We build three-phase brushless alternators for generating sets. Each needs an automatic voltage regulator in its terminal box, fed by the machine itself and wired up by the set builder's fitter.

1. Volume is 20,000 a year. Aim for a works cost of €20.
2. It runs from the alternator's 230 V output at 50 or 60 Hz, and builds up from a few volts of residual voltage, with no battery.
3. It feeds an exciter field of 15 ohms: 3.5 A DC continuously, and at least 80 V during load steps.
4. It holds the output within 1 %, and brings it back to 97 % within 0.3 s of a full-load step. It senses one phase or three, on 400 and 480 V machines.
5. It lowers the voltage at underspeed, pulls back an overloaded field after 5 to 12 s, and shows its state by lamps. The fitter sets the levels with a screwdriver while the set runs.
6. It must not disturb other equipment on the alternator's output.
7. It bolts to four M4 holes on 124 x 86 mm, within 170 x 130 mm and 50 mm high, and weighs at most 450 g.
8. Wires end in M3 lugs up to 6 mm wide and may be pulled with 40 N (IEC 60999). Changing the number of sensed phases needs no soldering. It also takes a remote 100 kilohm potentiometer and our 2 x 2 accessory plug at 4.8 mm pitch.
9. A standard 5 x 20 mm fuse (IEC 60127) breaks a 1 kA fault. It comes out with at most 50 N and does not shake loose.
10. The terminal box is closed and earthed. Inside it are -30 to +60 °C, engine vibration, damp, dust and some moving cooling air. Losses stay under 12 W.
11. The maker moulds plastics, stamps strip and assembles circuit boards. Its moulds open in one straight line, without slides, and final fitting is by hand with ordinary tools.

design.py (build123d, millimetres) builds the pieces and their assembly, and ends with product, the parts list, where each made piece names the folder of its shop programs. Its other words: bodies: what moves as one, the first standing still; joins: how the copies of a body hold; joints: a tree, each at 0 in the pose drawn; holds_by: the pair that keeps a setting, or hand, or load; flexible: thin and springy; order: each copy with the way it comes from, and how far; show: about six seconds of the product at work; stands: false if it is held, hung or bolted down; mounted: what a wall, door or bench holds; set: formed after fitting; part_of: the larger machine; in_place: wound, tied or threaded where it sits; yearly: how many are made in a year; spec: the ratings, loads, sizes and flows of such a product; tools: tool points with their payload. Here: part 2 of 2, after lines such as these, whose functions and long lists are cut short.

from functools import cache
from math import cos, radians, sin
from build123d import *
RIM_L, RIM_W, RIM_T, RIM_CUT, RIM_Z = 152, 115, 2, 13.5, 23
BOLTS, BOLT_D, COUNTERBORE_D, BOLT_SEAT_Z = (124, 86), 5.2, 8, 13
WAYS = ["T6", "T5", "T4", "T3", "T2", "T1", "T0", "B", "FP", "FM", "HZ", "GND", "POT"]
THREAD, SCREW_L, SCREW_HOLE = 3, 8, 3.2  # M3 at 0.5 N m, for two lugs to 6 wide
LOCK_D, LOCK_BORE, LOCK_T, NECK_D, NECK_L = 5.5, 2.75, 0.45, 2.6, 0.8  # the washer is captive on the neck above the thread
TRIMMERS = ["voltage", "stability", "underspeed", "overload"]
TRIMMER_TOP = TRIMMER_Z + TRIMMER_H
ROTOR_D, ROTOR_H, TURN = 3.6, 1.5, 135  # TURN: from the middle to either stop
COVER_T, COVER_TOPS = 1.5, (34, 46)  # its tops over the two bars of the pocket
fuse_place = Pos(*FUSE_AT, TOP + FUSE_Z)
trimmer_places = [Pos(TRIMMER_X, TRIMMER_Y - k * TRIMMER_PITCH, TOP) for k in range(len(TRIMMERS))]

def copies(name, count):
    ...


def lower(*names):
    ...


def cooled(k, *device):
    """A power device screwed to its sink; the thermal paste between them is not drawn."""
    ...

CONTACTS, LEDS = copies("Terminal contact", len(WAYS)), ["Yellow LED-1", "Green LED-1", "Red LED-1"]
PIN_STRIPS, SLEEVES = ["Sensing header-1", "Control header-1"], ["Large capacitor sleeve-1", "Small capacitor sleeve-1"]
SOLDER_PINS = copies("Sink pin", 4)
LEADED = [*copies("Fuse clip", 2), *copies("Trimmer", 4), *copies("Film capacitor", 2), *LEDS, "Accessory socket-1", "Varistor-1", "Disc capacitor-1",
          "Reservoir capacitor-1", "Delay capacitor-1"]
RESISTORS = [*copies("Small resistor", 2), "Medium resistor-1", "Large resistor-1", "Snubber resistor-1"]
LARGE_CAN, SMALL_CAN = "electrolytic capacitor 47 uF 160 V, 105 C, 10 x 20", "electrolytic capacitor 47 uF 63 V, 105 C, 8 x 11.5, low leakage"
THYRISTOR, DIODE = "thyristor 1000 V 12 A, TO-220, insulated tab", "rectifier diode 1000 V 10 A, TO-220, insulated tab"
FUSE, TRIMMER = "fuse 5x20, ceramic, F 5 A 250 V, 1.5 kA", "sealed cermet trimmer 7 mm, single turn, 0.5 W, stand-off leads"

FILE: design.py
SEMS = "pan head screw M3 x 8, cross recess, with captive conical lock washer (SEMS)"

product = {
    "name": "Generator automatic voltage regulator",
    "yearly": 20000,
    "part_of": "brushless alternator",
    "pieces": {
        "Tray": {"folder": "tray", "material": "PC-ABS V0", "finish": "#2e2b30 plastic"},
        "Cover": {"folder": "cover", "material": "PC-ABS V0", "finish": "#2e2b30 plastic"},
        "Main board": {"folder": "main_board", "material": "FR4", "finish": "#0b6b4a plastic"},
        "Resin": {"folder": "resin", "material": "cast polyurethane", "finish": "clear"},
        "Barrier strip": {"folder": "barrier_strip", "material": "PBT-GF30 V0", "finish": "#b9b3b3 plastic"},
        "Terminal contact": {"folder": "terminal_contact", "material": "brass C260", "finish": "tin", "set": True},
        "Long jumper": {"folder": "long_jumper", "material": "brass C260", "finish": "brass"},
        "Short jumper": {"folder": "short_jumper", "material": "brass C260", "finish": "brass"},
        "Heat sink": {"folder": "heat_sink", "material": "aluminium 6063-T6", "finish": "aluminium"},
        "Choke core": {"folder": "choke_core", "material": "powder core iron", "finish": "yellow plastic"},
        "Choke winding": {"folder": "choke_winding", "material": "copper winding", "finish": "copper"},
        "Module shell": {"folder": "module_shell", "material": "PC-ABS V0", "finish": "#2e2b30 plastic"},
        "Module board": {"folder": "module_board", "material": "FR4", "finish": "#0b6b4a plastic"},
        "Module potting": {"folder": "module_potting", "material": "cast polyurethane", "finish": "black plastic"},
        "Fuse clip": {"folder": "fuse_clip", "material": "phosphor bronze", "finish": "tin", "flexible": True},
        "Terminal screw": {"bought": SEMS, "material": "steel", "finish": "nickel", "grams": 0.75,
                           "threads": [{"male": True, "d": THREAD, "pitch": 0.5, "from": [0, 0, -NECK_L], "to": [0, 0, -SCREW_L]}]},
        "Lock washer": {"bought": SEMS, "material": "spring steel", "finish": "nickel", "grams": 0.05},
        "Terminal nut": {"bought": "ISO4032 M3", "finish": "nickel"},
        "Sink pin": {"bought": "slotted spring pin ISO 8752 1.5 x 8, tinned", "material": "spring steel", "finish": "tin", "grams": 0.07},
        "Device screw": {"bought": "TAPPING 2.9x9.5"},
        "Cover screw": {"bought": "TAPPING 2.9x9.5"},
        "Spring washer": {"bought": "spring lock washer M3, DIN 127 B, 3.1 x 6.2 x 0.8", "material": "zinc steel", "finish": "zinc steel", "grams": 0.1},
        "Thyristor": {"bought": THYRISTOR, "material": "epoxy", "finish": "black plastic", "grams": 0.8},
        "Thyristor tab": {"bought": THYRISTOR, "material": "copper", "finish": "tin", "grams": 1.5},
        "Freewheel diode": {"bought": DIODE, "material": "epoxy", "finish": "black plastic", "grams": 0.8},
        "Diode tab": {"bought": DIODE, "material": "copper", "finish": "tin", "grams": 1.5},
        "Sensing header": {"bought": "board-to-board pin strip, 8 pins at 2.54", "material": "brass", "finish": "black plastic", "grams": 0.5},
        "Control header": {"bought": "board-to-board pin strip, 16 pins in two rows at 2.54", "material": "brass", "finish": "black plastic", "grams": 1},
        "Fuse": {"bought": FUSE, "material": "ceramic", "finish": "white plastic", "grams": 0.6},
        "Fuse cap": {"bought": FUSE, "material": "brass", "finish": "nickel", "grams": 0.2},
        "Trimmer": {"bought": TRIMMER, "material": "PBT", "finish": "#0a8fdc plastic", "grams": 0.4},
        "Trimmer rotor": {"bought": TRIMMER, "material": "PBT", "finish": "#ecd540 plastic", "grams": 0.03},
        "Yellow LED": {"bought": "LED lamp 5 mm, yellow, 2 V 2 mA, bent stand-off leads", "material": "epoxy", "finish": "#c9c445 plastic", "grams": 0.3},
        "Green LED": {"bought": "LED lamp 5 mm, green, 2 V 2 mA, bent stand-off leads", "material": "epoxy", "finish": "#2f9a62 plastic", "grams": 0.3},
        "Red LED": {"bought": "LED lamp 5 mm, red, 2 V 2 mA, bent stand-off leads", "material": "epoxy", "finish": "#b5202a plastic", "grams": 0.3},
        "Accessory socket": {"bought": "board socket 2 x 2, 4.8 mm pitch, 250 V", "material": "nylon", "finish": "white plastic", "grams": 3},
        "Film capacitor": {"bought": "axial film capacitor 2.2 uF 400 V, 250 V AC", "material": "polyester", "finish": "#f0d800 plastic", "grams": 7},
        "Reservoir capacitor": {"bought": LARGE_CAN, "material": "aluminium", "finish": "aluminium", "grams": 2.3},
        "Large capacitor sleeve": {"bought": LARGE_CAN, "material": "PET", "finish": "black plastic", "grams": 0.1},
        "Delay capacitor": {"bought": SMALL_CAN, "material": "aluminium", "finish": "aluminium", "grams": 0.9},
        "Small capacitor sleeve": {"bought": SMALL_CAN, "material": "PET", "finish": "#4a2028 plastic", "grams": 0.1},
        "Disc capacitor": {"bought": "ceramic disc capacitor 4.7 nF 2 kV", "material": "ceramic", "finish": "#0a78c8 plastic", "grams": 1},
        "Varistor": {"bought": "disc varistor 10 mm, 300 V AC", "material": "ceramic", "finish": "#46583c plastic", "grams": 1.4},
        "Small resistor": {"bought": "metal film resistor 1k, 1 W", "material": "ceramic", "finish": "#4f8296 plastic", "grams": 0.4},
        "Medium resistor": {"bought": "metal oxide resistor 15k, 2 W", "material": "ceramic", "finish": "#4f9480 plastic", "grams": 0.7},
        "Snubber resistor": {"bought": "metal oxide resistor 220R, 2 W", "material": "ceramic", "finish": "#4f9480 plastic", "grams": 0.7},
        "Large resistor": {"bought": "metal oxide resistor 8k2, 3 W", "material": "ceramic", "finish": "#5fa890 plastic", "grams": 1.2},
    },
    "bodies": {"frame": ["Tray-1"], **{f"{name} rotor": [f"Trimmer rotor-{k}"] for k, name in enumerate(TRIMMERS, 1)}},
    "joins": [
        *[[copy, "Main board-1", "solder"] for copy in [*CONTACTS, *PIN_STRIPS, *SOLDER_PINS, *LEADED, *RESISTORS,
                                                        "Thyristor-1", "Freewheel diode-1", "Choke winding-1"]],
        *[[copy, "Module board-1", "solder"] for copy in PIN_STRIPS],
        *[["Module potting-1", copy, "glue"] for copy in ["Module shell-1", "Module board-1"]],
        # the resin sticks to all that stands in it; the small parts, which their solder holds, are not listed
        *[["Resin-1", copy, "glue"] for copy in ["Tray-1", "Main board-1", "Barrier strip-1", "Module shell-1", "Choke winding-1",
                                                 "Accessory socket-1", *copies("Heat sink", 2), *copies("Film capacitor", 2), *SLEEVES]],
        *[[copy, "Barrier strip-1", "stake"] for copy in CONTACTS],
        *[[copy, f"Heat sink-{k // 2 + 1}", "press"] for k, copy in enumerate(SOLDER_PINS)],
        ["Choke winding-1", "Choke core-1", "linked"],
        *[[f"Fuse clip-{k}", f"Fuse cap-{k}", "clamp"] for k in (1, 2)],
    ],
    "joints": [{"name": name, "type": "hinge", "on": "frame", "moves": f"{name} rotor", "at": list((place * Pos(Z=TRIMMER_TOP)).position),
                "axis": [0, 0, -1], "range": [-TURN, TURN], "holds_by": [f"Trimmer-{k}", f"Trimmer rotor-{k}"]}
               for k, (name, place) in enumerate(zip(TRIMMERS, trimmer_places), 1)],
    "order": [
        {"group": "card", "steps": [{"put": ["Module board-1"]}, {"put": PIN_STRIPS, "from": [0, 0, -1], "travel": 15}]},
        {"group": "module", "steps": [{"put": ["Module shell-1"]}, {"put": ["@card"], "from": [0, 0, -1], "travel": 15},
                                      {"put": ["Module potting-1"], "in_place": "poured"}]},
        {"group": "choke", "steps": [{"put": ["Choke core-1"]}, {"put": ["Choke winding-1"], "in_place": "wound"}]},
        {"group": "terminals", "steps": [{"put": ["Barrier strip-1"]}, lower(*copies("Terminal nut", len(WAYS))), lower(*CONTACTS)]},
        cooled(1, "Thyristor-1", "Thyristor tab-1"),
        cooled(2, "Freewheel diode-1", "Diode tab-1"),
        {"group": "circuit", "steps": [{"put": ["Main board-1"]}, lower(*RESISTORS), *map(lower, ["@module", "@choke", "@terminals", "@sink 1", "@sink 2"]),
                                       lower(*LEADED, *copies("Trimmer rotor", 4), *SLEEVES)]},
        {"put": ["Tray-1"]},
        lower("@circuit"),
        {"put": ["Resin-1"], "in_place": "poured"},
        lower("Fuse-1", *copies("Fuse cap", 2)),
        lower(*copies("Long jumper", 2)),
        lower("Short jumper-1"),
        lower(*copies("Terminal screw", len(WAYS)), *copies("Lock washer", len(WAYS))),
        lower("Cover-1"),
        lower(*copies("Cover screw", 4)),
    ],
    "show": [{"move": {"voltage": -TURN, "underspeed": TURN, "overload": -TURN}, "seconds": 1}, {"light": True, "seconds": 1},
             {"move": {"voltage": 73}, "seconds": 2}, {"move": {"stability": 10, "underspeed": -13, "overload": 100}, "seconds": 2}],
    "stands": False,
    "mounted": ["Tray-1"],  # in the alternator's earthed terminal box: the whole circuit is live, and the sinks, which float, count as live too
    "spec": {"volts": 230, "amps": 4, "hz": 50, "ka": 1.5, "watts_lost": 8, "cooling": "AN", "ip": "IP00", "celsius": [-40, 70], "ambient": 70,
             "size": [153.6, RIM_W, COVER_TOPS[1]], "grams": 445,
             "mates": [["Fuse clip-1", "holder 5x20", list(fuse_place.position), [1, 0, 0]], ["Fuse-1", "fuse 5x20"],
                       *[["Tray-1", f"holes {span}"] for span in BOLTS], ["Terminal nut-1", "M3"]],
             "loads": [{"on": "Terminal contact-10", "newtons": 40, "way": [-1, 0, 0]}],  # pull on a wire of 1.5 mm2, IEC 60999
             "swap": {"pull": [0, 0, 1], "grip": "Fuse-1", "live": False, "tools": True}},
}
